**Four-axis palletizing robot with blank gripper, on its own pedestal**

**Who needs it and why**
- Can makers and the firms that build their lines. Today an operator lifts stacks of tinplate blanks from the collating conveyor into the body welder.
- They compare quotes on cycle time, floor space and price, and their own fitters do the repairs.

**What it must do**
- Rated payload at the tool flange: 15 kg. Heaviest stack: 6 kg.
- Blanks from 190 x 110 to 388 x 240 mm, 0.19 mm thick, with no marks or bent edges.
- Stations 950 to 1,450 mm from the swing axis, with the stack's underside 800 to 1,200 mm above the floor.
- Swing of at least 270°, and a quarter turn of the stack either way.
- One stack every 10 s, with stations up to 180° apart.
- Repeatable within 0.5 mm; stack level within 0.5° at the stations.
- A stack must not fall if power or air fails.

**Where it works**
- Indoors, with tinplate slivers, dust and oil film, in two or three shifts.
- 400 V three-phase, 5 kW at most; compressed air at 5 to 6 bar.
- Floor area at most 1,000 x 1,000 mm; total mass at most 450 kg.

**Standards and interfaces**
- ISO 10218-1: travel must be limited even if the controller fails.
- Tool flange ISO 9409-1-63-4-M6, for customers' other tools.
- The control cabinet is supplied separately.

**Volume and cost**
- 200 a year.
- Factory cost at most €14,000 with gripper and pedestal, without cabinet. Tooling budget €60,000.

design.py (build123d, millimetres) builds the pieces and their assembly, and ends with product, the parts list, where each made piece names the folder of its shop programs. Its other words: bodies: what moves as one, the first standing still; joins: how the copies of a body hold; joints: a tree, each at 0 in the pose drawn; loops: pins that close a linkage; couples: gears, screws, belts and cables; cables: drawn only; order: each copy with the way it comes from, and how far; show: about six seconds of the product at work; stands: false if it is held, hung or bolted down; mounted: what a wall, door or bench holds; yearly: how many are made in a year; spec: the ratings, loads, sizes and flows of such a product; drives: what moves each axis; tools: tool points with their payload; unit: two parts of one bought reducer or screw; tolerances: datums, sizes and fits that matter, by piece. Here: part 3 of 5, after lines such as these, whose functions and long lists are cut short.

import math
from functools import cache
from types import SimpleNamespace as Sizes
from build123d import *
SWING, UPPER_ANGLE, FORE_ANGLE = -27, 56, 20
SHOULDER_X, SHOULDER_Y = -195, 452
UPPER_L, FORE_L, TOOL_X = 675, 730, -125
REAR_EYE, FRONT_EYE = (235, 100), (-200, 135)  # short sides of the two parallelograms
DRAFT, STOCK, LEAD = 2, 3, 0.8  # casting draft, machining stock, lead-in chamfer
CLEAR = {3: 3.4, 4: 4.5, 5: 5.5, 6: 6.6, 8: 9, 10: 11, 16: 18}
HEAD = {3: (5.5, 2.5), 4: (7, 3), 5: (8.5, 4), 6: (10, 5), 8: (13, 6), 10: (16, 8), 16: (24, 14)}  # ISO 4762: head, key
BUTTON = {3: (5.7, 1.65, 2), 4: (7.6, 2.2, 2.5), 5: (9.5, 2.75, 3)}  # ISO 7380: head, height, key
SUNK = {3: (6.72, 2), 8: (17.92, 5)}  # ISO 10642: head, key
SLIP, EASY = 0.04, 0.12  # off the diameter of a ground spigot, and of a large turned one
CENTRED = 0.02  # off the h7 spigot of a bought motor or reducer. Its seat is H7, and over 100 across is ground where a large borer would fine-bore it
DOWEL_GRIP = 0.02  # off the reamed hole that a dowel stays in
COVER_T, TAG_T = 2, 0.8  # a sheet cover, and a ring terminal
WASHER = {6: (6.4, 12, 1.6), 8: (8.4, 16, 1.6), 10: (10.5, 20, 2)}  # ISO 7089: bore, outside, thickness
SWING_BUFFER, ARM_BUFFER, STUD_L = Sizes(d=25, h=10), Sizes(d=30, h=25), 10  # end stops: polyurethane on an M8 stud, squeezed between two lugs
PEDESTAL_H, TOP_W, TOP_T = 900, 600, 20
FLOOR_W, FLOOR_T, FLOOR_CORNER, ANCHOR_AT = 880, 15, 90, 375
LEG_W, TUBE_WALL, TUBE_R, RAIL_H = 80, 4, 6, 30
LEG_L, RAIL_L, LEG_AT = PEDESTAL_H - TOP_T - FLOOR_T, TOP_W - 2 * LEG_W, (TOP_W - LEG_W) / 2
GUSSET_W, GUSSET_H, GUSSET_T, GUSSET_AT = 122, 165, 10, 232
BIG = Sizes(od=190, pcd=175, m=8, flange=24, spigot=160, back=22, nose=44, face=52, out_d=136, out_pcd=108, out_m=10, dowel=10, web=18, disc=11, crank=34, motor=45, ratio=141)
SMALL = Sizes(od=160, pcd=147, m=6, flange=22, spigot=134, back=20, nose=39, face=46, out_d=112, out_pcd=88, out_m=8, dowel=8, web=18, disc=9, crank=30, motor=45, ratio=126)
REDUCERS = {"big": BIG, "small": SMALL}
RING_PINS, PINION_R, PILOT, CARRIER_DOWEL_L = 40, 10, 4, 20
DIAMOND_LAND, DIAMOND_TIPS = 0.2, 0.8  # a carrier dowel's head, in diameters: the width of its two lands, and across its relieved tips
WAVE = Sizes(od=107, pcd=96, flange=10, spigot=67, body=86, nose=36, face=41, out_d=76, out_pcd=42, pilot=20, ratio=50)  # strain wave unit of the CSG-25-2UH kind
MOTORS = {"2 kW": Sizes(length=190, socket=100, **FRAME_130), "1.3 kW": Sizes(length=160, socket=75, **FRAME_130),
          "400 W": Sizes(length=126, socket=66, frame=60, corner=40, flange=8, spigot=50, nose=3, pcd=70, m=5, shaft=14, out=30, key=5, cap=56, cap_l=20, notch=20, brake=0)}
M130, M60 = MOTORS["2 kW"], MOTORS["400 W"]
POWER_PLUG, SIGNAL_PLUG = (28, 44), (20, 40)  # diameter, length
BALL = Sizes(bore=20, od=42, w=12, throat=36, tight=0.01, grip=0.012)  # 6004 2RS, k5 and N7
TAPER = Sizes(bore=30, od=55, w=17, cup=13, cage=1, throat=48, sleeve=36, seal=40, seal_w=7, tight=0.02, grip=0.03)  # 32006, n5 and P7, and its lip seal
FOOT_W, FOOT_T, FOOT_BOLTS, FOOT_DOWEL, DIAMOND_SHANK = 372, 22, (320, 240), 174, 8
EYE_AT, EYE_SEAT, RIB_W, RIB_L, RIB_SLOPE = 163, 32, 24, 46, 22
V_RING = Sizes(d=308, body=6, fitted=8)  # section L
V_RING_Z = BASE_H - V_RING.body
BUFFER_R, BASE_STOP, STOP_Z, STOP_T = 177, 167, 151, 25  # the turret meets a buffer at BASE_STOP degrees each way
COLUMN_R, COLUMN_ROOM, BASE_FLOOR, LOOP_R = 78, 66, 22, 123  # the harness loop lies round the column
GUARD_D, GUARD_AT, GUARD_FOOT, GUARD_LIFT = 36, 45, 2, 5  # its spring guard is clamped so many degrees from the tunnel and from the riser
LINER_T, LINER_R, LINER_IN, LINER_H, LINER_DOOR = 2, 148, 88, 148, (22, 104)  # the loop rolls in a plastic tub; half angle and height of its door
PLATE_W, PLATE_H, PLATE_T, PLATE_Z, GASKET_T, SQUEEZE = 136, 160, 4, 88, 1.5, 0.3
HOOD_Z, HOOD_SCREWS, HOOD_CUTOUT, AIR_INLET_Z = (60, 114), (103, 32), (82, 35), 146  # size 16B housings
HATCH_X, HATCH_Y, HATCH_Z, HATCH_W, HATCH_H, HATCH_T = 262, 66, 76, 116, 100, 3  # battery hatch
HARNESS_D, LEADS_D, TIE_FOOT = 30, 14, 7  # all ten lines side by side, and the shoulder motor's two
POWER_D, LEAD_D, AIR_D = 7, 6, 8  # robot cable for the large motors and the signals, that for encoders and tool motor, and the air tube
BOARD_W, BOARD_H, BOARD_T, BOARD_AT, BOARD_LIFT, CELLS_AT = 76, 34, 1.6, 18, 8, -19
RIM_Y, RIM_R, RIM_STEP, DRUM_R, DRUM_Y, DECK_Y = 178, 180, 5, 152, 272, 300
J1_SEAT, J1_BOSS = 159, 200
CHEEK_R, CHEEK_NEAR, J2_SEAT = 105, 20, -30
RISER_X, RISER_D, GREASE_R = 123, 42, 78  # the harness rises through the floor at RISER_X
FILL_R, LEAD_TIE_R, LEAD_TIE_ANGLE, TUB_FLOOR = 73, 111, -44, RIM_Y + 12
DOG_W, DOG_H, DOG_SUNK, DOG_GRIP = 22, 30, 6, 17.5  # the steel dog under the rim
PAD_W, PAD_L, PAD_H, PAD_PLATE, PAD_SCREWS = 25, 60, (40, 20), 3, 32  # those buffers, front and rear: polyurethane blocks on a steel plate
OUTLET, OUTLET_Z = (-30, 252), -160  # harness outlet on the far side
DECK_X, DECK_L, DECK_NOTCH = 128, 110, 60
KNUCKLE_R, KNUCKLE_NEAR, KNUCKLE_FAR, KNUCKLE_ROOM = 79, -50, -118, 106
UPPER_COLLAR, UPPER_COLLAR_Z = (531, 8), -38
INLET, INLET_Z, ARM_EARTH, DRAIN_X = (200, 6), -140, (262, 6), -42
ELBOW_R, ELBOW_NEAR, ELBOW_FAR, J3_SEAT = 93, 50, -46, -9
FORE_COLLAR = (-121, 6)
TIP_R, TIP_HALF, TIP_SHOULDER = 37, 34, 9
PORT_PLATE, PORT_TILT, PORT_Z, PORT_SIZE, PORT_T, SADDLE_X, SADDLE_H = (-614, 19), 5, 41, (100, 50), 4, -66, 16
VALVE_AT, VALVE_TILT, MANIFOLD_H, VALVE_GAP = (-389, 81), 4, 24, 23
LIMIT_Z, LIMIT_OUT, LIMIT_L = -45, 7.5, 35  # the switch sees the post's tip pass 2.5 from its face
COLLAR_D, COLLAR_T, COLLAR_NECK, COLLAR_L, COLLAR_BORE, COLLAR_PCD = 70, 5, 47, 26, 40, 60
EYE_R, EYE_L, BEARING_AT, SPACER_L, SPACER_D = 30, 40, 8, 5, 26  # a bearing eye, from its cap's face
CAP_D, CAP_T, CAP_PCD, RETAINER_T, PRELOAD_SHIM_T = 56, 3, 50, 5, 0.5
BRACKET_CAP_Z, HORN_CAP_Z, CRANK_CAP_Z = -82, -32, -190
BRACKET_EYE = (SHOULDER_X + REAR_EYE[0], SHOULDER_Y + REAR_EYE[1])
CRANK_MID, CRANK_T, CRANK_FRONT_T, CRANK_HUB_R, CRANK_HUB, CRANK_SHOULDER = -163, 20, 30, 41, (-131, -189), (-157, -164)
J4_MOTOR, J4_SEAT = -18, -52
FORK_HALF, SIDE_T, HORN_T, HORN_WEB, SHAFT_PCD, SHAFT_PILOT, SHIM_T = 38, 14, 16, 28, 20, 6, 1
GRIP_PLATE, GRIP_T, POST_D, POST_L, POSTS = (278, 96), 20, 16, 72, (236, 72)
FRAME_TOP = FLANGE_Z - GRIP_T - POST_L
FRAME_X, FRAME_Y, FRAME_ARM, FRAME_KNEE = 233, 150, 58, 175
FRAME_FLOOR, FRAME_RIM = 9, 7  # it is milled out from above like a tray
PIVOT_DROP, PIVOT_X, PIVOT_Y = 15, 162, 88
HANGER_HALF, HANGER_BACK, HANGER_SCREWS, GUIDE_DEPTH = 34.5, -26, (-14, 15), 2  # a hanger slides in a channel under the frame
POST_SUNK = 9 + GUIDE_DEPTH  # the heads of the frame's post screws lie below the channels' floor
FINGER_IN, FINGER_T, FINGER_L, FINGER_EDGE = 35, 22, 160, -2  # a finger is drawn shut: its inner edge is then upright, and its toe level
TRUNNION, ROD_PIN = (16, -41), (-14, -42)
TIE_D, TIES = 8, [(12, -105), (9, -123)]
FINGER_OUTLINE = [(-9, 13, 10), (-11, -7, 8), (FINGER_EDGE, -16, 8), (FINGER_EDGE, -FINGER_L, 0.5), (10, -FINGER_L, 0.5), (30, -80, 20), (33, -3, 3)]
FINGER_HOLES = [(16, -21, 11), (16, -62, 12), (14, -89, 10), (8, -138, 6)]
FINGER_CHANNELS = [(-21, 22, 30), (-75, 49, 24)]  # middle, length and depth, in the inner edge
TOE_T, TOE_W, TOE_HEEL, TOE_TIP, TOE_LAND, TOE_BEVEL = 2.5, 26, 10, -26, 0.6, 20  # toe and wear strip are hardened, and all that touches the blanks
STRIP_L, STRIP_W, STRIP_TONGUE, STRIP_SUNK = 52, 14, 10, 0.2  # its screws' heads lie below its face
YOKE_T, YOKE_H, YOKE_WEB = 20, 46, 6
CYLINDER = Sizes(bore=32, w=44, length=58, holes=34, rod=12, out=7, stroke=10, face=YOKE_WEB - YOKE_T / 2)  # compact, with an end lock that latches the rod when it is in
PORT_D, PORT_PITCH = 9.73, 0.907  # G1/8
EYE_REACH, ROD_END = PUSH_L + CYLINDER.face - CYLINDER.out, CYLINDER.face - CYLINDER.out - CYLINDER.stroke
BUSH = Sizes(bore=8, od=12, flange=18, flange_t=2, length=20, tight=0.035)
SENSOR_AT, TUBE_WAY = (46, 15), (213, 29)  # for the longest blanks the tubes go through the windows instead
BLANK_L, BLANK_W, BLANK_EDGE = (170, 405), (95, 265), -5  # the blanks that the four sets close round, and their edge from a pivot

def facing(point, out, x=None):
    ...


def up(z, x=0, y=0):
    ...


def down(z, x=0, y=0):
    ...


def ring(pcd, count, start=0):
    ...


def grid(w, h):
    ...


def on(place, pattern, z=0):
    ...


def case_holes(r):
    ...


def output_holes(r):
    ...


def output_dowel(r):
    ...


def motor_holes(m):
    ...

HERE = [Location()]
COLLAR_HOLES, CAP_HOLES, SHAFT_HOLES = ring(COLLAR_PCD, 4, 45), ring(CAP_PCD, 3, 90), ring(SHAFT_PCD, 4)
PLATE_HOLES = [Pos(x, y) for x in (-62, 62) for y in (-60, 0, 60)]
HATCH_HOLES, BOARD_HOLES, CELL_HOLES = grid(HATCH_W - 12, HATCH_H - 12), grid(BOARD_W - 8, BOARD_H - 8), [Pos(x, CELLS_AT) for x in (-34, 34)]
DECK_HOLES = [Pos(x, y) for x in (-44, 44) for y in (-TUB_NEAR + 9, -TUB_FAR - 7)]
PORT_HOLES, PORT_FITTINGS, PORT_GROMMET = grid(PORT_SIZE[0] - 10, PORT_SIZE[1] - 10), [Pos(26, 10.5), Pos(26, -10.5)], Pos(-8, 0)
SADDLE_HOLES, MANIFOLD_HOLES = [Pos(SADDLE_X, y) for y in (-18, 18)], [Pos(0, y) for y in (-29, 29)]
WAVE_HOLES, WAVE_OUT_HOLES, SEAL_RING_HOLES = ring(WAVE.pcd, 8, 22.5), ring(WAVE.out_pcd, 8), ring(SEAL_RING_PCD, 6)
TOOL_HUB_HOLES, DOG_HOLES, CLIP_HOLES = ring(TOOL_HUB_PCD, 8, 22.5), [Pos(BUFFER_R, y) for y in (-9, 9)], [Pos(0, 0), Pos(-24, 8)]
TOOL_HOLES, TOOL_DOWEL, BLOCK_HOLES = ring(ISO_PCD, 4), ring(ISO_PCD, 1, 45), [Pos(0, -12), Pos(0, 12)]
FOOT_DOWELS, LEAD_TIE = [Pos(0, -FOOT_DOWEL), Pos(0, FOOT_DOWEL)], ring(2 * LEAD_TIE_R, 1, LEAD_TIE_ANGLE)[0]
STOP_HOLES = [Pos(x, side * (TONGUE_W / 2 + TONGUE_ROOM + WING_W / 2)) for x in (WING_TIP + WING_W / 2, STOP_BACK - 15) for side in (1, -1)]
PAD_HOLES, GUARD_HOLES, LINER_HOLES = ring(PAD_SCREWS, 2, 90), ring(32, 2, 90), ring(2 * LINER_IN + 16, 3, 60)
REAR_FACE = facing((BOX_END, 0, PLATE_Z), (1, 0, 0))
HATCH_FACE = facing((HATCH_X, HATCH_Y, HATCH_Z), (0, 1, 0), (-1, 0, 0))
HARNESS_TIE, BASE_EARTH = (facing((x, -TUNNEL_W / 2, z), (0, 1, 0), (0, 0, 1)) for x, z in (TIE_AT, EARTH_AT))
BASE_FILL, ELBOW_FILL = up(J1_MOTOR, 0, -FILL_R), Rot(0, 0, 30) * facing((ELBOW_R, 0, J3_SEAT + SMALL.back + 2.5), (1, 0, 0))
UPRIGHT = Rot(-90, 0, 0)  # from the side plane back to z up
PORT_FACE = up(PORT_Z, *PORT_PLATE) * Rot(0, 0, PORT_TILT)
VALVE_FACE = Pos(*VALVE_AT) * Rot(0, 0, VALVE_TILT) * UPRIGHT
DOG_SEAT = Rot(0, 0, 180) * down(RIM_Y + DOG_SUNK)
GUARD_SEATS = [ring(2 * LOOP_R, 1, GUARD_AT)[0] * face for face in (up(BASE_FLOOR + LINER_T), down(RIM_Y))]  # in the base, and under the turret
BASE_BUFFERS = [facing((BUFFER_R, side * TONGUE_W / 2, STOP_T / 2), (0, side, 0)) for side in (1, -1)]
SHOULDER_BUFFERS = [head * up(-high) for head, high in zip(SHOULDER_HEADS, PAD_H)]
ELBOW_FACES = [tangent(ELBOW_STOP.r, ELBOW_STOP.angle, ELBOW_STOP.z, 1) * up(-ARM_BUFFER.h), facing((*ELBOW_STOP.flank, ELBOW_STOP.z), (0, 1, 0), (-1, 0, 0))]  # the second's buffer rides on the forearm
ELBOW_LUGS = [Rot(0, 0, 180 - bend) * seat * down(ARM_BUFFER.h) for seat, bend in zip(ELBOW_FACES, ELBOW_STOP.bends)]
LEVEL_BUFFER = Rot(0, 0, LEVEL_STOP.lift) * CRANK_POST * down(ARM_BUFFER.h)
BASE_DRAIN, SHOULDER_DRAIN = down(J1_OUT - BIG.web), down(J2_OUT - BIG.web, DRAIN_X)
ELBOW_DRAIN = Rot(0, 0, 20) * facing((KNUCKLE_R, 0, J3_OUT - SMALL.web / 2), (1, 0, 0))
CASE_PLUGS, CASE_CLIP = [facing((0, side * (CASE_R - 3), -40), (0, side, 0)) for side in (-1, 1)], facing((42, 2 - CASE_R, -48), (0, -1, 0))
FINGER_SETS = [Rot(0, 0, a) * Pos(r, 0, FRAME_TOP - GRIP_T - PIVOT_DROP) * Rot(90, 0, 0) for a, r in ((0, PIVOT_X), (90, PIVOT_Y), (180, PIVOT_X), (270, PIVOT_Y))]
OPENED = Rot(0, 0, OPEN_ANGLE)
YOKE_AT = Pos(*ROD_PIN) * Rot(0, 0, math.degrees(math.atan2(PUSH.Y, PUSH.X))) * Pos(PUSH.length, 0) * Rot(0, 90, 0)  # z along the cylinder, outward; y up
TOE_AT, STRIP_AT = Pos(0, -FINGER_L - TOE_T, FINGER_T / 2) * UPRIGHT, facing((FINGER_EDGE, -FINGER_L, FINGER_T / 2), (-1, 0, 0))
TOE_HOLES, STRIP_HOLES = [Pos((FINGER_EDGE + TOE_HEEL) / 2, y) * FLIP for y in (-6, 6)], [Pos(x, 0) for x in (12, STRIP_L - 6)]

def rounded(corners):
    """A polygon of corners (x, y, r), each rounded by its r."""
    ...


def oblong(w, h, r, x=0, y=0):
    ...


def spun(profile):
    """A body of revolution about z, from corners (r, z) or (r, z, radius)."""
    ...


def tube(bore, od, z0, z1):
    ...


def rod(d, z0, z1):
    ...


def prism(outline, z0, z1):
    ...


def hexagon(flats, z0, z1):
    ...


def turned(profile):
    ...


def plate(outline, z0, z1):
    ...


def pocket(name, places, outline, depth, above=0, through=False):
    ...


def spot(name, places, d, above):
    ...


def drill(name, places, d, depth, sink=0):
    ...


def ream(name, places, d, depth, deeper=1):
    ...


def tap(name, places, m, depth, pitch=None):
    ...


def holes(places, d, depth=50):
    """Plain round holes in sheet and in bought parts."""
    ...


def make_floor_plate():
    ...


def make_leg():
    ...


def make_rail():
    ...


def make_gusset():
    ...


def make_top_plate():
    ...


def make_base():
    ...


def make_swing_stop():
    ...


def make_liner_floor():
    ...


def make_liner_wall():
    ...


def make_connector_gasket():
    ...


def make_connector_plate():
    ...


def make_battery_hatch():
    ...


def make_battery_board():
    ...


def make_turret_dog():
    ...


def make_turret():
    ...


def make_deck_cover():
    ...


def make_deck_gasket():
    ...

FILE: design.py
def make_gripper_frame():
    quarter = [(FRAME_X, FRAME_ARM, 4), (FRAME_KNEE, FRAME_ARM, 10), (FRAME_ARM, FRAME_Y, 4)]
    half = quarter + [(-x, y, r) for x, y, r in quarter[::-1]]
    window = [(42, 42, 9), (98, 42, 9), (134, 68, 9), (42, 138, 9)]
    top, floor, boss_x, boss_y, end = up(GRIP_T), up(FRAME_FLOOR), POSTS[0] / 2, POSTS[1] / 2, FRAME_X - FRAME_RIM
    with BuildPart() as frame:
        plate(rounded(half + [(x, -y, r) for x, y, r in half[::-1]]), 0, GRIP_T)
        for sx, sy in ((1, 1), (-1, 1), (-1, -1), (1, -1)):
            pocket("window", top, rounded([(sx * x, sy * y, r) for x, y, r in window]), GRIP_T, through=True)
        for w, h in ((2 * boss_x + 60, 2 * boss_y - 24), (2 * boss_x - 28, 92), (92, 2 * (FRAME_Y - FRAME_RIM))):  # a boss stays under each post
            pocket("tray", top, oblong(w, h, 11), GRIP_T - FRAME_FLOOR)
        pocket("tray", on(top, ring(end + boss_x + 14, 2)), oblong(end - boss_x - 14, 2 * (FRAME_ARM - FRAME_RIM), 11), GRIP_T - FRAME_FLOOR)
        for turns, sizes, edge in (((0, 180), BLANK_L, FRAME_X), ((90, 270), BLANK_W, FRAME_Y)):
            first, last = (size / 2 - BLANK_EDGE for size in sizes)
            slots = [floor * Rot(0, 0, a) * Pos((first + last) / 2 + HANGER_SCREWS[0], y) for a in turns for y in (-HANGER_SCREWS[1], HANGER_SCREWS[1])]
            pocket("hanger slots", slots, oblong(last - first + 7, 7, 3.5), FRAME_FLOOR, through=True)
            start, stop = first + HANGER_BACK - 9, edge + 9
            pocket("hanger channels", [Rot(0, 0, a) * down(0, (start + stop) / 2) for a in turns], oblong(stop - start, 2 * HANGER_HALF + 0.2, 8.5), GUIDE_DEPTH)
        pocket("ways for the tubes", on(floor, grid(2 * TUBE_WAY[0], 2 * TUBE_WAY[1])), oblong(26, 11, 5.5), FRAME_FLOOR, through=True)
        drill("post screws", on(top, grid(*POSTS)), CLEAR[8], GRIP_T + 0.5)
        tap("distributor screws", on(floor, BLOCK_HOLES), 4, FRAME_FLOOR + 2)
        tap("stack sensor", floor * Pos(*SENSOR_AT), 12, FRAME_FLOOR + 2.5, pitch=1)
        spot("counterbores", on(down(POST_SUNK), grid(*POSTS)), 15, POST_SUNK)
    return frame.part


def make_hanger():
    (x, z), top = HANGER_SCREWS, PIVOT_DROP + GUIDE_DEPTH
    with BuildPart() as hanger:
        plate(rounded([(HANGER_BACK, top, 1), (HANGER_BACK, -57, 2), (-2, -57, 2), (-2, -9, 8.5), (12, -9, 3), (12, top, 1)]), -HANGER_HALF, HANGER_HALF)
        for side in (up(HANGER_HALF), down(-HANGER_HALF)):
            tap("finger pivot", side, 6, 14)
        spot("counterbore", up(HANGER_HALF - 6.5, *ROD_PIN), 14, 6.5)
        ream("rod pin", up(HANGER_HALF - 6.5, *ROD_PIN), 8, 41)
        tap("rod pin's thread", down(-HANGER_HALF, *ROD_PIN), 6, 23)
        drill("room for the rod eye", facing((HANGER_BACK, ROD_PIN[1], 0), (-1, 0, 0)), 22, 24.5)
        pocket("lightening", facing((HANGER_BACK, -16, 0), (-1, 0, 0)), oblong(24, 2 * HANGER_HALF - 10, 6.5), 20)
        pocket("lightening", facing((1, top, 0), (0, 1, 0)), oblong(16, 30, 6.5), 22)
        tap("frame screws", [facing((x, top, s * z), (0, 1, 0)) for s in (-1, 1)], 6, 15)
    return hanger.part


def make_finger():
    with BuildPart() as finger:
        plate(rounded(FINGER_OUTLINE), 0, FINGER_T)
        ream("bush seats", [up(FINGER_T), up(FINGER_T, *TRUNNION)], BUSH.od, FINGER_T + 1)
        drill("tie screws", [up(FINGER_T, *p) for p in TIES], CLEAR[4], FINGER_T + 0.5)
        for x, y, d in FINGER_HOLES:
            drill("lightening hole", up(FINGER_T, x, y), d, FINGER_T + 0.5)
        for y, length, depth in FINGER_CHANNELS:
            pocket("channel", STRIP_AT * Pos(FINGER_L + y, 0), oblong(length, FINGER_T - 6, 6.5), depth, above=9)
        tap("strip screws", on(STRIP_AT, STRIP_HOLES), 3, 7)
        tap("toe screws", on(TOE_AT, TOE_HOLES, -TOE_T), 4, 9)
    return finger.part


def make_toe():
    run = (TOE_T - TOE_LAND) / math.tan(math.radians(TOE_BEVEL))
    with BuildPart() as toe:
        plate(oblong(TOE_HEEL - TOE_TIP, TOE_W, 3, (TOE_HEEL + TOE_TIP) / 2), 0, TOE_T)
        holes(TOE_HOLES, CLEAR[4])
        extrude(oblong(TOE_T + 0.4, STRIP_TONGUE + 1, 0.3, FINGER_EDGE - TOE_T / 2), amount=TOE_T, mode=Mode.SUBTRACT)
        with BuildSketch(Plane.XZ):
            Polygon((TOE_TIP, TOE_LAND), (TOE_TIP + run, TOE_T), (TOE_TIP, TOE_T), align=None)
        extrude(amount=TOE_W, both=True, mode=Mode.SUBTRACT)
    return toe.part


def make_wear_strip():
    """Its tongue stands in the toe's slot, so that the lowest blank finds no gap"""
    half = [(0.3 - TOE_T, STRIP_TONGUE / 2), (0.2, STRIP_TONGUE / 2), (0.2, STRIP_W / 2), (STRIP_L, STRIP_W / 2, 3)]
    with BuildPart() as strip:
        plate(rounded(half + [(x, -y, *r) for x, y, *r in half[::-1]]), 0, TOE_T)
        drill("screws", on(up(TOE_T), STRIP_HOLES), CLEAR[3], TOE_T + 0.5, sink=SUNK[3][0] + 2 * STRIP_SUNK)
    return strip.part


def make_yoke():
    with BuildPart() as yoke:
        plate(oblong(2 * HANGER_HALF, YOKE_H, 7), -YOKE_T / 2, YOKE_T / 2)
        pocket("cylinder's seat", up(YOKE_T / 2), oblong(CYLINDER.w + 0.6, YOKE_H + 18, 8.5), YOKE_T - YOKE_WEB)
        drill("rod", up(CYLINDER.face), 17, YOKE_WEB + 0.5)
        drill("cylinder screws", on(up(CYLINDER.face), grid(CYLINDER.holes, CYLINDER.holes)), CLEAR[6], YOKE_WEB + 0.5)
        tap("trunnions", [facing((s * HANGER_HALF, 0, 0), (s, 0, 0)) for s in (-1, 1)], 6, 14)
    return yoke.part


def make_rod_eye():
    end = EYE_REACH + 8
    with BuildPart() as eye:
        turned([(0, -11), (3.2, -11), (4, -10.2), (4, 0), (6.5, 0), (7, 0.5), (7, end - 1), (6, end), (0, end)])  # M8 into the piston rod
        ream("pin", facing((7, 0, EYE_REACH), (1, 0, 0)), 8, 15)
    return eye.part


# ---- Standard parts
def solid(*bodies, less=()):
    """A bought part, from its bodies and hollows."""
    with BuildPart() as part:
        add(list(bodies))
        if less:
            add(list(less), mode=Mode.SUBTRACT)
    return part.part


def shank(m, length, z=0):
    return [(0, -length), (m / 2 - 0.08 * m, -length), (m / 2, 0.08 * m - length), (m / 2, z)]


@cache
def make_screw(m, length):
    d, key = HEAD[m]
    return solid(spun([*shank(m, length), (d / 2, 0), (d / 2, 0.9 * m), (d / 2 - 0.1 * m, m), (0, m)]), less=[hexagon(key, 0.45 * m, m)])


@cache
def make_button_screw(m, length):
    d, high, key = BUTTON[m]
    return solid(spun([*shank(m, length), (d / 2, 0), (d / 2, 0.3 * high), (0.4 * d, 0.75 * high), (0.28 * d, high), (0, high)]), less=[hexagon(key, 0.3 * high, high)])


@cache
def make_countersunk_screw(m, length):
    d, key = SUNK[m]
    return solid(spun([*shank(m, length, (m - d) / 2), (d / 2, 0), (0, 0)]), less=[hexagon(key, -0.6 * key, 0)])


@cache
def make_shoulder_screw(length):
    return solid(spun([*shank(6, length + 11, -length), (3.98, -length), (3.98, 0), (6.5, 0), (6.5, 5), (6, 5.5), (0, 5.5)]), less=[hexagon(4, 2, 6)])


@cache
def make_dowel(d, length):
    return solid(spun([(0, 0), (d / 2 - 0.4, 0), (d / 2, 0.8), (d / 2, length - 0.8), (d / 2 - 0.4, length), (0, length)]))


def make_washer(m):
    return solid(tube(*WASHER[m][:2], 0, WASHER[m][2]))


def make_ring_terminal(m):
    return solid(rod(2 * m, 0, TAG_T), prism(oblong(2 * m, 4, 0, m), 0, TAG_T), rod(4, m + 2, m + 10).moved(up(2) * Rot(0, 90, 0)), less=[rod(m + 0.3, 0, TAG_T)])


def make_diamond_pin():
    """Relieved along y, the line to the round dowel, so that it takes up their pitch's error."""
    r = DIAMOND_SHANK / 2
    return solid(spun([(0, -12), (r - 0.5, -12), (r, -11), (r, 0), (5, 0), (5, 12), (4, 15), (0, 15)]),
                 less=[prism(rounded([(-6, 0.7 * s), (0, 4.2 * s), (6, 0.7 * s), (6, 6 * s), (-6, 6 * s)]), 2, 15) for s in (1, -1)])


@cache
def make_carrier_dowel(d):
    """A diamond pin. Its round half is pressed into the carrier with the head's tips along x, the line to the pilot: the pilot centres the link, and the two lands only clock it"""
    r, head, face, land = d / 2, (d - SLIP) / 2, CARRIER_DOWEL_L / 2, DIAMOND_LAND * d / 2
    relief = prism(rounded([(land, r), (DIAMOND_TIPS * r, 0), (land, -r), (d, -r), (d, r)]), face, CARRIER_DOWEL_L)
    return solid(spun([(0, 0), (r - LEAD / 2, 0), (r, LEAD), (r, face), (head, face), (head, CARRIER_DOWEL_L - 2 * LEAD), (head - LEAD, CARRIER_DOWEL_L), (0, CARRIER_DOWEL_L)]),
                 less=[relief.moved(turn) for turn in ring(0, 2)])


def make_stop_pin():  # with a thread to pull it out by
    return solid(make_dowel(12, 70), less=[rod(6, 58, 70)])


def make_shim():  # picked at assembly, so that the bearing stack is as wide as the housing's lug
    return solid(tube(TAPER.bore + 0.15, 42, 0, SHIM_T))


def make_preload_shim():
    """The cones stand up to 0.7 further apart than the cups. It is picked from 0.4 to 1.3, in steps of 0.02, for 0.03 of preload"""
    return solid(tube(TAPER.bore + 0.15, TAPER.sleeve, 0, PRELOAD_SHIM_T))


def make_eye_bolt(m, length):
    wire, outer = m, 4.5 * m
    return solid(spun([*shank(m, length), (1.25 * m, 0), (1.25 * m, 0.36 * m), (0.28 * wire, 0.8 * m), (0, 0.8 * m)]), Solid.make_torus((outer - wire) / 2, wire / 2, Plane.XZ).moved(up(outer / 2 + 0.2)))


def make_plug():
    return solid(spun([*shank(8, 8), (6, 0), (6, 3), (0, 3)]), less=[hexagon(4, -1, 3)])


def make_fill_plug():  # its taper is left off
    return solid(spun([*shank(8, 8), (0, 0)]), less=[hexagon(4, -4, 0)])


def make_buffer(size):
    return solid(spun([*shank(8, STUD_L), (size.d / 2, 0), (size.d / 2, size.h, 1.5), (0, size.h)]))


def make_block_buffer(high):
    with BuildPart() as block:
        extrude(oblong(PAD_W, PAD_L, 4), amount=high)
        fillet(block.faces().sort_by(Axis.Z)[-1].edges(), 3)
        holes(PAD_HOLES, CLEAR[5])
        add([rod(10.5, PAD_PLATE, high).moved(p) for p in PAD_HOLES], mode=Mode.SUBTRACT)
    return block.part


def make_limit_switch():
    return solid(rod(12, LIMIT_OUT - LIMIT_L, LIMIT_OUT), hexagon(17, 0, 4))


def make_o_ring(r):
    return solid(Solid.make_torus(r.spigot / 2 - 0.75, 1.25))


def make_v_ring():  # 5 % smaller when free; drawn 0.6 into its seat and into the turret
    r, body, high = V_RING.d / 2 - 0.6, V_RING.body, V_RING.fitted + 0.6
    return solid(spun([(r, 0), (r + 5, 0), (r + 6.5, body - 0.5), (r + 2.5, body - 0.5), (r + 7.5, high), (r + 5.5, high), (r, body)]))


def lip_seal(d, od, w):
    return spun([(od / 2, 0), (od / 2, w), (od / 2 - 1.5, w), (od / 2 - 1.5, 1.5), (d / 2 + 2.4, 1.5), (d / 2 + 1.8, w - 1), (d / 2, w - 1.5), (d / 2 + 0.8, 0)])


def make_lip_seal(d, od, w):  # the rubber outside is 0.25 over its bore, as ISO 6194 has it
    return solid(lip_seal(d, od + 0.25, w))


def make_ball_inner():
    return solid(spun([(BALL.bore / 2, 0, 0.6), (13.5, 0), (13.5, BALL.w), (BALL.bore / 2, BALL.w, 0.6)]))


def make_ball_outer():
    return solid(spun([(13.6, 0), (BALL.od / 2, 0, 0.6), (BALL.od / 2, BALL.w, 0.6), (13.6, BALL.w)]))


def make_taper_cup():
    return solid(spun([(22.1, 0), (TAPER.od / 2, 0, 1), (TAPER.od / 2, TAPER.cup), (25.8, TAPER.cup)]))


def make_taper_cone():
    """Inner ring, with its rollers and cage as one cone. Before the cage, all between the diameters sleeve and throat stays free."""
    return solid(spun([(TAPER.bore / 2, 0), (18.5, 0), (18.5, 2), (20, 2), (20, TAPER.cage), (21, TAPER.cage), (22.7, 2.5), (25.7, TAPER.cup), (21.5, 14.5), (21.5, TAPER.w), (TAPER.bore / 2, TAPER.w, 1)]))


def make_bush():
    return solid(tube(BUSH.bore, BUSH.od + BUSH.tight, BUSH.flange_t - BUSH.length, 0), tube(BUSH.bore, BUSH.flange, 0, BUSH.flange_t))


# ---- Servo motors, sold whole: housing, stator, rotor, bearings, brake and encoder
SIDEWAYS = Rot(0, 90, 0)


def motor_layout(m):
    """Front and rear of the room inside, and the bearings' bore, outside and width."""
    return -m.flange - 8, m.cap_l + 12 - m.length, m.shaft + 3, 2 * m.shaft + 8, m.shaft // 2 + 1


def sockets(m):
    return [Pos(m.frame / 2 + 12, 0, -m.socket) * SIDEWAYS, Pos(m.cap / 2 + 22, 0, m.cap_l / 2 - m.length) * SIDEWAYS]


def encoder_cap(m):
    return solid(spun([(0, -m.length), (m.cap / 2 - 1, -m.length, 3), (m.cap / 2, m.cap_l - m.length), (0, m.cap_l - m.length)]), less=[rod(m.cap - 8, 3 - m.length, m.cap_l - m.length)])


@cache
def make_motor_housing(kind):
    m = MOTORS[kind]
    front, rear, journal, od, w = motor_layout(m)
    half, end = m.frame / 2, m.cap_l - m.length
    waist = half - 0.03 * m.frame * bool(m.brake)
    cut = (m.pcd - HEAD[m.m][0] - 1) / math.sqrt(2) - waist
    octagon = rounded([tuple((turn * Pos(x, y)).position)[:2] + (2,) for turn in ring(0, 4) for x, y in ((waist, cut), (cut, waist))])
    cross = rounded([tuple((turn * Pos(x, y)).position)[:2] + (r,) for turn in ring(0, 4) for x, y, r in ((half, m.notch, 2), (m.notch, m.notch, m.m - 1), (m.notch, half, 2))])
    with BuildPart() as housing:
        add(prism(oblong(m.frame, m.frame, round((half * math.sqrt(2) - m.corner) / (math.sqrt(2) - 1))), -m.flange, 0))
        add(rod(m.spigot - CENTRED, 0, m.nose))
        add(prism(octagon, end, -m.flange))
        if m.brake:
            add([prism(cross, -m.flange - 14, -m.flange), prism(cross, end, end + 34), encoder_cap(m)])
            add(prism(oblong(42, 32, 2), -m.length - 0.6, -m.length))  # rating plate
            add([rod(7, end - 3, end).moved(p) for p in ring(m.cap + 14, 4, 45)])  # tie screws
            add([prism(oblong(4, 4, 1, waist, y), end + 34, -m.flange - 14).moved(turn) for turn in ring(0, 4)[1:] for y in (-34, -24, 24, 34)])  # cooling ribs
            for place, (d, length), side in zip(sockets(m), (POWER_PLUG, SIGNAL_PLUG), (36, 24)):
                add([prism(oblong(side, side, 3), -26, -9).moved(place), rod(d - 6, -9, 0).moved(place)])
        else:
            add(prism(cross, end, -m.flange))
        holes(motor_holes(m), CLEAR[m.m], m.flange)
        add([rod(0.86 * m.frame, rear, front), rod(od, rear - w, front + w), rod(journal + 1, end, m.nose), rod(journal + 15, -4, m.nose), rod(m.cap - 8, 3 - m.length, end)], mode=Mode.SUBTRACT)
    return housing.part


def make_tool_motor_cap():
    """The black encoder cap and power plug of the small motor."""
    return solid(encoder_cap(M60), prism(oblong(18, 26, 3), 0, 13).moved(Pos(M60.frame / 2, 0, -M60.socket) * SIDEWAYS))


def make_stator(kind):
    m = MOTORS[kind]
    front, rear = motor_layout(m)[:2]
    out, bore_r, a, b, head = 0.43 * m.frame, 0.25 * m.frame, rear + m.brake + 3, front - 2, 0.1 * m.frame
    return solid(spun([(bore_r + 3, a, 3), (out - 3, a, 3), (out - 3, a + head), (out, a + head), (out, b - head), (out - 3, b - head), (out - 3, b, 3), (bore_r + 3, b, 3),
                       (bore_r + 3, b - head), (bore_r, b - head), (bore_r, a + head), (bore_r + 3, a + head)]))


def make_rotor(kind):
    m = MOTORS[kind]
    front, rear, journal, od, w = motor_layout(m)
    head = 0.1 * m.frame
    return solid(rod(m.shaft, 0, m.out), rod(journal - 0.1, rear - w, m.nose), rod(journal + 6, rear + 0.2, front - 0.2), rod(8, 7 - m.length, rear),
                 rod(0.5 * m.frame - 1.4, rear + m.brake + 3 + head, front - 2 - head), prism(oblong(m.key, m.key, 0, m.shaft / 2 - 0.5), m.nose + 6, m.out - 3),
                 less=[rod(m.key, m.out - 18, m.out)])


def make_motor_bearings(kind):
    m = MOTORS[kind]
    front, rear, journal, od, w = motor_layout(m)
    return solid(tube(journal, od, front, front + w), tube(journal, od, rear - w, rear), lip_seal(journal, journal + 15, m.nose + 3).moved(down(m.nose - 1)))


def make_brake(kind):
    m = MOTORS[kind]
    rear, journal = motor_layout(m)[1:3]
    return solid(tube(journal + 14, 98, rear, rear + m.brake - 9), tube(journal + 6.2, 84, rear + m.brake - 9, rear + m.brake - 4), tube(journal + 20, 98, rear + m.brake - 4, rear + m.brake))


def make_encoder(kind):
    m = MOTORS[kind]
    end = m.cap_l - m.length
    return solid(tube(8.2, 0.6 * m.cap, 9 - m.length, end), rod(0.7 * m.cap, 5 - m.length, 6.6 - m.length), tube(0.5 * m.cap, 0.6 * m.cap, 6.6 - m.length, 9 - m.length))


def make_motor_plug(d, length):
    r = d / 2
    return solid(spun([(r - 3, -7), (r, -7), (r, 8), (r - 2, 8), (r - 2, 20), (r - 0.5, 20), (r - 0.5, 27), (r - 3, 29), (r - 4, length - 10), (0, length - 10), (0, 0), (r - 3, 0)]))


# ---- Cycloidal reducers, sold whole
def disc_heights(r):
    return [17 - r.back + k * (r.disc + 1) for k in range(3)]


def crank_places(r):
    return ring(2 * r.crank, 2)


def bearing_heights(r):
    return [2 - r.back, disc_heights(r)[2] + 2]


@cache
def make_reducer_case(size):
    """With its ring of pins, main bearings' seats and O-ring groove."""
    r = REDUCERS[size]
    out, inside, z = (r.spigot - CENTRED) / 2, r.out_d / 2 + 5, disc_heights(r)
    with BuildPart() as case:
        add(spun([(inside, -r.back), (out - 1, -r.back), (out, 1 - r.back), (out, -11.7), (out - 2, -11.7), (out - 2, -8.3), (out, -8.3), (out, 0), (r.od / 2, 0), (r.od / 2, r.flange), (out, r.flange),
                  (out, r.nose), (inside, r.nose), (inside, z[2] - 1), (inside - 3, z[2] - 1), (inside - 3, z[0]), (inside, z[0])]))
        add([rod(5, z[0], z[2] - 1).moved(p) for p in ring(2 * inside - 6, RING_PINS)])
        holes(case_holes(r), CLEAR[r.m])
    return case.part


def make_reducer_bearings(size):
    """Two angular-contact ball bearings and the output lip seal."""
    r = REDUCERS[size]
    a, b = r.out_d / 2 - 7, r.out_d / 2 + 5
    rings = [spun([(a + 0.05, z), (b, z), (b, z + 10), (a + 0.05, z + 10)]) for z in bearing_heights(r)]
    return solid(*rings, lip_seal(r.out_d, 2 * b, 7).moved(down(r.nose - 1)))


@cache
def make_reducer_carrier(size):
    r = REDUCERS[size]
    z, seat, gear = disc_heights(r), r.out_d - 14, r.crank - PINION_R + 1
    with BuildPart() as carrier:
        add([rod(seat, -r.back, z[0] - 1), rod(seat, z[2], r.face), rod(r.out_d - SLIP, bearing_heights(r)[1] + 10.2, r.face)])
        add([rod(0.2 * r.out_d, z[0] - 1, z[2]).moved(p) for p in ring(0.56 * r.out_d, 2, 90)])
        add([rod(39, -r.back, z[2]), rod(2 * PINION_R + 4, z[2], r.face)], mode=Mode.SUBTRACT)
        add([c.moved(p) for p in crank_places(r) for c in (rod(12, -r.back, r.face), rod(2 * gear, r.face - 14, r.face))], mode=Mode.SUBTRACT)
        add([rod(r.out_m, r.face - 2 * r.out_m, r.face).moved(p) for p in output_holes(r)], mode=Mode.SUBTRACT)
        add(rod(r.dowel - DOWEL_GRIP, r.face - CARRIER_DOWEL_L / 2, r.face).moved(output_dowel(r)), mode=Mode.SUBTRACT)
    return carrier.part


@cache
def make_reducer_discs(size):
    """Two discs of 39 lobes, half a turn apart; drawn centred and just clear of the pins"""
    r = REDUCERS[size]
    z, lobes, pitch_r = disc_heights(r), RING_PINS - 1, r.out_d / 2 - 2
    rim = [Vector(pitch_r + 1.2 * math.cos(k * math.pi / 2), 0).rotate(Axis.Z, 90 * k / lobes) for k in range(4 * lobes)]
    outline = Face(Wire([Edge.make_three_point_arc(rim[k - 1], rim[k], rim[k + 1]) for k in range(0, 4 * lobes, 2)]))
    with BuildPart() as discs:
        add([prism(outline, z[k], z[k] + r.disc).moved(Rot(0, 0, 180 * k)) for k in (0, 1)])
        holes(HERE, 39)
        holes(crank_places(r), 2 * r.crank - 44)
        holes(ring(0.56 * r.out_d, 2, 90), 0.2 * r.out_d + 5)
    return discs.part


def make_reducer_cranks(size):
    """Two crankshafts with their needle rollers and spur gears; teeth left off"""
    r = REDUCERS[size]
    z = disc_heights(r)
    return solid(*[c.moved(p) for p in crank_places(r) for c in (rod(12, 1 - r.back, r.face - 3), rod(2 * r.crank - 44, z[0], z[2] - 1), rod(2 * (r.crank - PINION_R) - 0.4, r.face - 12, r.face - 3))])


def keyed_bore(m, z0, z1):
    return [rod(m.shaft, z0, z1), prism(oblong(m.key, m.key, 0, m.shaft / 2 - 0.3), z0, z1)]


def make_input_gear(size):
    r = REDUCERS[size]
    start, end = M130.nose + 3 - r.motor, M130.out - r.motor
    return solid(rod(35, start, end + 4), rod(2 * PINION_R - 2, end, r.face - 3), rod(2 * PINION_R, r.face - 14, r.face - 3),
                 less=[*keyed_bore(M130, start, end), rod(CLEAR[6], end, r.face), rod(11, r.face - 9, r.face)])


# ---- Strain wave unit, sold whole
def make_wave_housing():
    w = WAVE
    with BuildPart() as housing:
        add(spun([(32, -4), (w.spigot / 2 - CENTRED / 2, -4), (w.spigot / 2 - CENTRED / 2, 0), (w.od / 2, 0), (w.od / 2, w.flange), (w.body / 2, w.flange), (w.body / 2, w.nose),
                  (w.out_d / 2 + 0.1, w.nose), (w.out_d / 2 + 0.1, 22), (33, 22), (33, w.flange), (32, w.flange)]))
        holes(WAVE_HOLES, CLEAR[5])
    return housing.part


def make_wave_output():
    """The flexspline's cup, on the inner ring of the crossed roller bearing."""
    w = WAVE
    return solid(spun([(31.1, -1), (31.9, -1), (31.9, 22.2), (w.out_d / 2, 22.2), (w.out_d / 2, w.face), (0, w.face), (0, 26), (31.1, 26)]),
                 less=[rod(w.pilot, w.face - PILOT - 1, w.face), *[rod(8, w.face - 12, w.face).moved(p) for p in WAVE_OUT_HOLES]])


def make_wave_generator():
    start = J4_SEAT - J4_MOTOR + M60.nose + 7
    end = J4_SEAT - J4_MOTOR + M60.out
    return solid(rod(26, start, 4), rod(62, 0, 9), less=[*keyed_bore(M60, start, end), rod(CLEAR[5], end, 9), rod(16, 4, 9)])


# ---- Connectors, clips and air
def make_hood_housing():
    with BuildPart() as housing:
        add([prism(oblong(113, 43, 4), 0, 5), prism(oblong(93, 43, 5), 5, 29), prism(oblong(78, 33, 2), -8, 0)])
        add([prism(oblong(3, 24, 1.2, x), 14, 40) for x in (-48, 48)])  # locking levers
        holes(grid(*HOOD_SCREWS), CLEAR[4], 5)
    return housing.part

def make_hood():
    with BuildPart() as hood:
        extrude(oblong(93, 43, 5).moved(up(29)), amount=72, taper=1)
        fillet(hood.faces().sort_by(Axis.Z)[-1].edges(), 3)
        add(prism(oblong(93, 46, 5), 42, 46))
    return hood.part


def make_hood_gland():
    return solid(hexagon(27, 101, 106), rod(24, 106, 112), hexagon(27, 112, 120), spun([(0, 120), (13, 120), (9, 126), (0, 126)]))


def make_fitting(thread, tube_d, length):
    return solid(rod(thread, -length, 0), hexagon(tube_d + 6, 0, 8), rod(tube_d + 5, 8, 15), rod(tube_d + 4, 16, 18), rod(tube_d + 2, 15, 16), less=[rod(tube_d + 0.2, 3, 18), rod(thread - 3, -length, 3)])


def make_check_fitting():
    """For an 8 mm tube, with a non-return valve; its poppet is left off"""
    return solid(rod(10, -6, 0), hexagon(14, 0, 8), rod(13, 8, 25), rod(10, 25, 26), rod(12, 26, 28), less=[rod(8.2, 13, 28), rod(7, -6, 13)])


def make_bulkhead_union():
    """For an 8 mm tube at each end."""
    return solid(rod(16, -16, 0), hexagon(19, 0, 5), rod(14, 5, 15), rod(12, 15, 18), rod(12, -19, -16), less=[rod(8.2, 3, 18), rod(8.2, -19, -4), rod(6, -4, 3)])


def make_elbow():
    """With the lock nut and knob of its throttle needle."""
    out = Pos(0, 0, 13) * SIDEWAYS
    return solid(rod(PORT_D, -5, 0), hexagon(13, 0, 4), rod(12, 4, 13), rod(12.8, -6.4, 18.5).moved(out), rod(10, 18.5, 21).moved(out), hexagon(8, 18, 22), rod(4, 22, 26), rod(8, 26, 31),
                 less=[rod(6.2, 0, 21).moved(out), rod(4, -5, 13)])


def make_grommet():
    return solid(spun([(10, -2), (13, -2), (14, 0), (13, 0), (13, PORT_T), (16, PORT_T), (15, PORT_T + 3), (10, PORT_T + 3)]))


def make_split_grommet(bundle, hole):
    way, r = bundle / 2, hole / 2
    return solid(spun([(way, -3), (r + 1.5, -3), (r + 1.5, 0), (r + 0.4, 0), (r + 0.4, 10), (r - 1, 12), (way, 12)]))


def make_tie(d):
    loop = up(TIE_FOOT + d / 2) * Rot(90, 0, 0)
    return solid(rod(6, -8, 0), prism(oblong(16, 12, 2), 0, TIE_FOOT + 1), rod(d + 3, -4, 4).moved(loop), less=[rod(d, -7, 7).moved(loop)])


def make_guard_clamp():
    loop = up(GUARD_LIFT + GUARD_D / 2) * Rot(90, 0, 0)
    return solid(prism(oblong(18, 46, 4), 0, GUARD_FOOT), prism(oblong(18, 16, 0), 0, 2 * GUARD_LIFT), rod(GUARD_D + 4, -8, 8).moved(loop),
                 less=[rod(GUARD_D, -9, 9).moved(loop), *[rod(CLEAR[5], 0, GUARD_FOOT).moved(p) for p in GUARD_HOLES]])


def make_sleeve_clamp():
    """Two ribbed half shells, with a screw through each pair of ears."""
    ears = ring(COLLAR_NECK + 11, 2)
    ribs = [tube(COLLAR_NECK + 1, COLLAR_NECK + 6, z, z + 2) for z in (0, 5.5, 11)]
    heads = [rod(7, 7, 10).moved(p * up(6.5) * Rot(90, 0, 0)) for p in ears]
    return solid(tube(COLLAR_NECK, COLLAR_NECK + 4, 0, 13), *ribs, *[prism(oblong(9, 14, 1), 1, 12).moved(p) for p in ears], *heads)


def make_saddle():
    way = prism(oblong(2 * LEAD_D + 3, LEAD_D + 2, 3.5, 0, SADDLE_H), -10, 10).moved(Rot(0, 0, 90) * Rot(90, 0, 0))
    return solid(prism(oblong(14, 46, 5), 0, 4), prism(oblong(14, 26, 3), 4, SADDLE_H + 7), less=[way, *[rod(CLEAR[4], 0, 4).moved(Pos(0, y)) for y in (-18, 18)]])


def make_cable_clip():
    loop = Pos(0, 13, 9) * SIDEWAYS
    return solid(prism(oblong(37, 21, 3, -11.5, 4.5), 0, 1.5), rod(2 * LEAD_D + 4, -6, 6).moved(loop), less=[rod(2 * LEAD_D + 1, -7, 7).moved(loop), *[rod(CLEAR[4], 0, 2).moved(p) for p in CLIP_HOLES]])


def make_standoff():
    return solid(hexagon(5.5, 0, BOARD_LIFT), rod(3, -3, 0), less=[rod(3, BOARD_LIFT - 6, BOARD_LIFT)])


def make_cell_holder():
    tray = solid(prism(oblong(58, 18, 2), 0, 13), prism(oblong(76, 10, 3), 0, 2), less=[prism(oblong(50.5, 15, 0), 2.5, 13), *[rod(CLEAR[3], 0, 2).moved(Pos(p.position.X, 0)) for p in CELL_HOLES]])
    return solid(tray, rod(14.5, -25.25, 25.25).moved(up(9.5) * SIDEWAYS))


VALVE_PORTS = [Pos(x, y, MANIFOLD_H + 35) for y in (-VALVE_GAP / 2, VALVE_GAP / 2) for x in (-11, 11)]
MANIFOLD_PORTS = [facing((x, -35, 13), (0, -1, 0)) for x in (-12, 14)]


def make_valve_bodies():
    """A manifold with two 5/2 valves of the 4V220 kind; x along the spools."""
    valves = [prism(oblong(50, 22, 1, 0, y), MANIFOLD_H, MANIFOLD_H + 35) for y in (-VALVE_GAP / 2, VALVE_GAP / 2)]
    ports = [rod(10, -7, 0).moved(p) for p in VALVE_PORTS + MANIFOLD_PORTS]
    return solid(prism(oblong(58, 70, 2), 0, MANIFOLD_H), *valves, less=[*ports, *[c.moved(p) for p in MANIFOLD_HOLES for c in (rod(CLEAR[4], 0, 6), rod(8, 6, MANIFOLD_H))]])


def make_valve_coils():
    bodies, z = [], MANIFOLD_H
    for y in (-VALVE_GAP / 2, VALVE_GAP / 2):
        for s in (-1, 1):
            bodies += [prism(oblong(22, 21, 1, s * 36, y), z + 0.5, z + 34), prism(oblong(29, 21.6, 2, s * 61.5, y), z + 2, z + 33), prism(oblong(28, 20, 2, s * 62, y), z + 33, z + 59),
                       rod(15, 76, 83).moved(Pos(0, y, z + 17) * Rot(0, s * 90, 0)), rod(15, 33, 48).moved(Pos(0, y, z + 49) * Rot(0, s * 90, 0))]
    return solid(*bodies)


def make_silencer():
    return solid(rod(10, -6, 0), hexagon(12, 0, 4), spun([(0, 4), (5.5, 4), (4.5, 15, 2), (0, 15)]))


BLOCK_SIZE = (64, 44, 26)


def make_distributor():
    return solid(prism(oblong(*BLOCK_SIZE[:2], 3), 0, BLOCK_SIZE[2]), less=[c.moved(p) for p in BLOCK_HOLES for c in (rod(CLEAR[4], 0, 8), rod(8, 8, BLOCK_SIZE[2]))])


def make_stack_sensor():
    return solid(rod(12, -FRAME_FLOOR - 14, 0), hexagon(17, 0, 4), rod(12, 4, 28))


CYLINDER_PORTS = [facing((0, -CYLINDER.w / 2, CYLINDER.face + z), (0, -1, 0), (0, 0, 1)) for z in (9, CYLINDER.length - 9)]
SWITCHES = [up(CYLINDER.face + 23 + z, CYLINDER.w / 2 - 2, y) for y, z in ((8, CYLINDER.stroke), (-8, 0))]  # shut, open


def make_cylinder_body():
    """Under the round cap, a spring drops the lock's bolt into the rod's groove; the air that opens the fingers lifts it first. The bolt is left off"""
    c, z0 = CYLINDER, CYLINDER.face
    z1 = z0 + c.length
    grooves = [prism(oblong(4, 4, 0, c.w / 2 - 2, y), z0, z1).moved(Rot(0, 0, a)) for a in (0, 90, 180) for y in (-8, 8)]
    screws = [rod(6, z, z + 12).moved(p) for p in grid(c.holes, c.holes) for z in (z0, z1 - 12)]
    return solid(prism(oblong(c.w, c.w, 4), z0, z1), rod(11, 0, 3).moved(facing((0, c.w / 2, z1 - 16), (0, 1, 0))),
                 less=[rod(c.rod + 0.1, z0, z1 - 8), rod(c.bore, z0 + 8, z0 + 16 + c.stroke), rod(c.bore + 2, z1 - 1, z1), *grooves, *screws, *[rod(PORT_D, -5.5, 0).moved(p) for p in CYLINDER_PORTS]])


def make_cylinder_rod():
    """Right out, with the lock's groove in its tail."""
    c, z0 = CYLINDER, CYLINDER.face
    return solid(rod(c.rod, ROD_END, z0 + 38), rod(c.bore - 0.1, z0 + 8, z0 + 16), less=[rod(8, ROD_END, ROD_END + 13), rod(8.4, ROD_END, ROD_END + 3), tube(8, c.rod, z0 + 30, z0 + 34)])


def make_cylinder_switch():
    return solid(prism(oblong(4, 4, 0), -22, 0))


# ---- Where the links stand
FOOT = up(PEDESTAL_H)
TURRET = FOOT * Rot(0, 0, SWING)
SIDE = TURRET * Rot(90, 0, 0)
SHOULDER = SIDE * Pos(SHOULDER_X, SHOULDER_Y)
UPPER = SHOULDER * Rot(0, 0, UPPER_ANGLE)
KNUCKLE = UPPER * Pos(UPPER_L, 0)
CRANK = KNUCKLE * Rot(0, 0, -UPPER_ANGLE)
FORE = CRANK * Rot(0, 0, -FORE_ANGLE)
WRIST = FORE * Pos(-FORE_L, 0) * Rot(0, 0, FORE_ANGLE)
TOOL = WRIST * Pos(TOOL_X, 0) * UPRIGHT
FRAME = TOOL * up(FRAME_TOP)
TRAY = FRAME * up(FRAME_FLOOR - GRIP_T)
SETS = [TOOL * p for p in FINGER_SETS]
YOKES = [s * YOKE_AT for s in SETS]
ELBOWS = [[y * port * Rot(0, 0, a) for port, a in zip(CYLINDER_PORTS, (-53, -53) if k % 2 else (-35, 132))] for k, y in enumerate(YOKES)]

# Each drive: its reducer's case, its carrier, its motor
CASES = [TURRET * down(J1_SEAT), SHOULDER * down(J2_SEAT), FORE * down(J3_SEAT), TOOL * down(J4_SEAT)]
CARRIERS = [FOOT * down(J1_SEAT), UPPER * down(J2_SEAT), KNUCKLE * down(J3_SEAT)]
SERVOS = [CASES[0] * up(-BIG.motor), CASES[1] * up(-BIG.motor), CASES[2] * up(-SMALL.motor) * Rot(0, 0, 90), CASES[3] * up(J4_SEAT - J4_MOTOR) * Rot(0, 0, 90)]
KINDS = ["1.3 kW", "2 kW", "1.3 kW"]
SOCKETS = [[servo * p for p in sockets(MOTORS[kind])] for servo, kind in zip(SERVOS, KINDS)]
# The rods' pivots, from their caps: bracket, crank's rear eye, crank's front eye, horn
PIVOTS = [SIDE * up(BRACKET_CAP_Z, *BRACKET_EYE), CRANK * down(CRANK_CAP_Z, *REAR_EYE), CRANK * down(CRANK_CAP_Z, *FRONT_EYE), WRIST * up(HORN_CAP_Z, *FRONT_EYE)]
PIVOT_BEARINGS = [p * down(-BEARING_AT - k * (BALL.w + SPACER_L)) for p in PIVOTS for k in (0, 1)]
TAPERS = [CRANK * up(CRANK_SHOULDER[0]), CRANK * down(CRANK_SHOULDER[1]), WRIST * up(TIP_SHOULDER), WRIST * down(-TIP_SHOULDER)]
COLLARS = [SIDE * down(OUTLET_Z, *OUTLET), UPPER * down(INLET_Z, *INLET), UPPER * up(UPPER_COLLAR_Z, *UPPER_COLLAR), FORE * up(ELBOW_NEAR, *FORE_COLLAR)]
PANEL, HATCH, DECK = FOOT * REAR_FACE * up(GASKET_T - SQUEEZE), FOOT * HATCH_FACE, TURRET * up(DECK_Y + GASKET_T - SQUEEZE, DECK_X)
COLLAR_SEATS = [p for collar in COLLARS for p in on(collar, COLLAR_HOLES, COLLAR_T)]
EARTHS = [FOOT * BASE_EARTH * Rot(0, 0, 90), UPPER * down(INLET_Z, *ARM_EARTH) * Rot(0, 0, 135)]  # on the base and on the upper arm
TIE_PLACES = [FOOT * HARNESS_TIE, TURRET * LEAD_TIE * up(TUB_FLOOR)]
CARRIER_SEATS = [on(carrier, output_holes(r), r.face + r.web) for carrier, r in zip(CARRIERS, (BIG, BIG, SMALL))]
CARRIER_DOWELS = [carrier * output_dowel(r) * up(r.face - CARRIER_DOWEL_L / 2) for carrier, r in zip(CARRIERS, (BIG, BIG, SMALL))]
GREASE_PLUGS = [SHOULDER * up(CHEEK_NEAR - 1, 0, GREASE_R), *on(TOOL, CASE_PLUGS), FOOT * BASE_DRAIN, UPPER * SHOULDER_DRAIN]
FILL_PLUGS = [TURRET * BASE_FILL, FORE * ELBOW_FILL, KNUCKLE * ELBOW_DRAIN]
PADS, ARM_BUFFERS = on(SHOULDER, SHOULDER_BUFFERS), [KNUCKLE * ELBOW_FACES[0], FORE * ELBOW_LUGS[1], FORE * LEVEL_BUFFER]
SWING_STOP, LINER, GUARD_CLAMPS = FOOT * up(STOP_Z), FOOT * up(BASE_FLOOR), [FOOT * GUARD_SEATS[0], TURRET * GUARD_SEATS[1]]
HATCH_INSIDE = HATCH * Rot(0, 180, 0)
HOODS = [PANEL * up(PLATE_T, 0, z - PLATE_Z) for z in HOOD_Z]
PORTS, VALVES, STUB = FORE * PORT_FACE, FORE * VALVE_FACE, KNUCKLE * down(KNUCKLE_FAR)
UNIONS = [PANEL * up(PLATE_T, 0, AIR_INLET_Z - PLATE_Z), *on(PORTS, PORT_FITTINGS, PORT_T)]  # inlet, a spare, supply of the valves
FINGER_SIDES = [up(FINGER_IN + FINGER_T), down(-FINGER_IN - FINGER_T)]
FINGERS = [s * OPENED * up(z) for s in SETS for z in (FINGER_IN, -FINGER_IN - FINGER_T)]
FINGER_PINS = [s * OPENED * Pos(*p) * side for s in SETS for p in ((0, 0), TRUNNION) for side in FINGER_SIDES]
QUARTERS = ring(0, 4)

if __name__ == "__main__":
    assembly = Compound(children=[
        Location() * make_floor_plate(),  # Floor plate-1
        *[q * up(FLOOR_T, LEG_AT, LEG_AT) * make_leg() for q in QUARTERS],  # Leg
        *[q * Pos(LEG_AT, RAIL_L / 2, PEDESTAL_H - TOP_T - RAIL_H / 2) * Rot(90, 0, 0) * make_rail() for q in QUARTERS],  # Rail
        *[q * Pos(TOP_W / 2, y + GUSSET_T / 2, FLOOR_T) * Rot(90, 0, 0) * make_gusset() for q in QUARTERS for y in (-GUSSET_AT, GUSSET_AT)],  # Gusset
        up(PEDESTAL_H - TOP_T) * make_top_plate(),  # Top plate-1

        FOOT * make_base(),  # Base-1
        FOOT * FOOT_DOWELS[0] * up(-15) * make_dowel(10, 30),  # Foot dowel-1
        FOOT * FOOT_DOWELS[1] * make_diamond_pin(),  # Foot diamond pin-1
        *[p * make_screw(16, 40) for p in on(FOOT, grid(*FOOT_BOLTS), FOOT_T)],  # Foot bolt
        *[p * Rot(0, 0, -45) * make_eye_bolt(10, 17) for p in on(FOOT, grid(2 * EYE_AT, 2 * EYE_AT), EYE_SEAT)],  # Base eye bolt
        FOOT * up(V_RING_Z) * make_v_ring(),  # V-ring-1
        SWING_STOP * make_swing_stop(),  # Swing stop-1
        *[p * make_screw(10, 40) for p in on(SWING_STOP, STOP_HOLES, STOP_T)],  # Swing stop screw
        LINER * make_liner_floor(),  # Liner floor-1
        LINER * make_liner_wall(),  # Liner wall-1
        *[p * make_button_screw(5, 12) for p in on(LINER, LINER_HOLES, LINER_T)],  # Liner screw
        *[p * make_guard_clamp() for p in GUARD_CLAMPS],  # Guard clamp
        *[p * make_button_screw(5, 12) for clamp in GUARD_CLAMPS for p in on(clamp, GUARD_HOLES, GUARD_FOOT)],  # Guard clamp screw
        TIE_PLACES[0] * make_tie(HARNESS_D),  # Harness tie-1
        TIE_PLACES[1] * make_tie(LEADS_D),  # Lead tie-1
        EARTHS[0] * make_ring_terminal(6),  # Base earth terminal-1
        *[p * up(TAG_T) * make_screw(6, 10) for p in EARTHS],  # Earth screw
        FOOT * REAR_FACE * make_connector_gasket(),  # Connector gasket-1
        PANEL * make_connector_plate(),  # Connector plate-1
        *[p * make_screw(5, 12) for p in on(PANEL, PLATE_HOLES, PLATE_T)],  # Connector plate screw
        *[p * make_hood_housing() for p in HOODS],  # Connector housing
        *[p * make_screw(4, 10) for hood in HOODS for p in on(hood, grid(*HOOD_SCREWS), 5)],  # Connector screw
        *[p * make_hood() for p in HOODS],  # Connector hood
        *[p * Pos(-24, 0) * make_hood_gland() for p in HOODS],  # Connector gland
        *[p * make_bulkhead_union() for p in UNIONS],  # Bulkhead union
        HATCH * make_battery_hatch(),  # Battery hatch-1
        *[p * make_button_screw(4, 8) for p in on(HATCH, HATCH_HOLES, HATCH_T)],  # Hatch screw
        *[p * make_standoff() for p in on(HATCH_INSIDE * Pos(0, BOARD_AT), BOARD_HOLES)],  # Standoff
        HATCH_INSIDE * up(BOARD_LIFT, 0, BOARD_AT) * make_battery_board(),  # Battery board-1
        *[p * make_screw(3, 6) for p in on(HATCH_INSIDE * Pos(0, BOARD_AT), BOARD_HOLES, BOARD_LIFT + BOARD_T)],  # Board screw
        HATCH_INSIDE * Pos(0, CELLS_AT) * make_cell_holder(),  # Cell holder-1
        *[p * make_screw(3, 5) for p in on(HATCH_INSIDE, CELL_HOLES, 2)],  # Cell holder screw

        SIDE * make_turret(),  # Turret-1
        *[p * make_buffer(SWING_BUFFER) for p in on(SWING_STOP, BASE_BUFFERS)],  # Turret buffer
        TURRET * DOG_SEAT * make_turret_dog(),  # Turret dog-1
        *[p * make_screw(8, 30) for p in on(TURRET * DOG_SEAT, DOG_HOLES, DOG_GRIP)],  # Dog screw
        TURRET * up(RIM_Y, RISER_X) * make_split_grommet(HARNESS_D, RISER_D),  # Harness grommet-1
        TURRET * up(DECK_Y, DECK_X) * make_deck_gasket(),  # Deck gasket-1
        DECK * make_deck_cover(),  # Deck cover-1
        *[p * make_button_screw(4, 10) for p in on(DECK, DECK_HOLES, COVER_T)],  # Deck screw
        *[p * make_plug() for p in GREASE_PLUGS],  # Grease plug
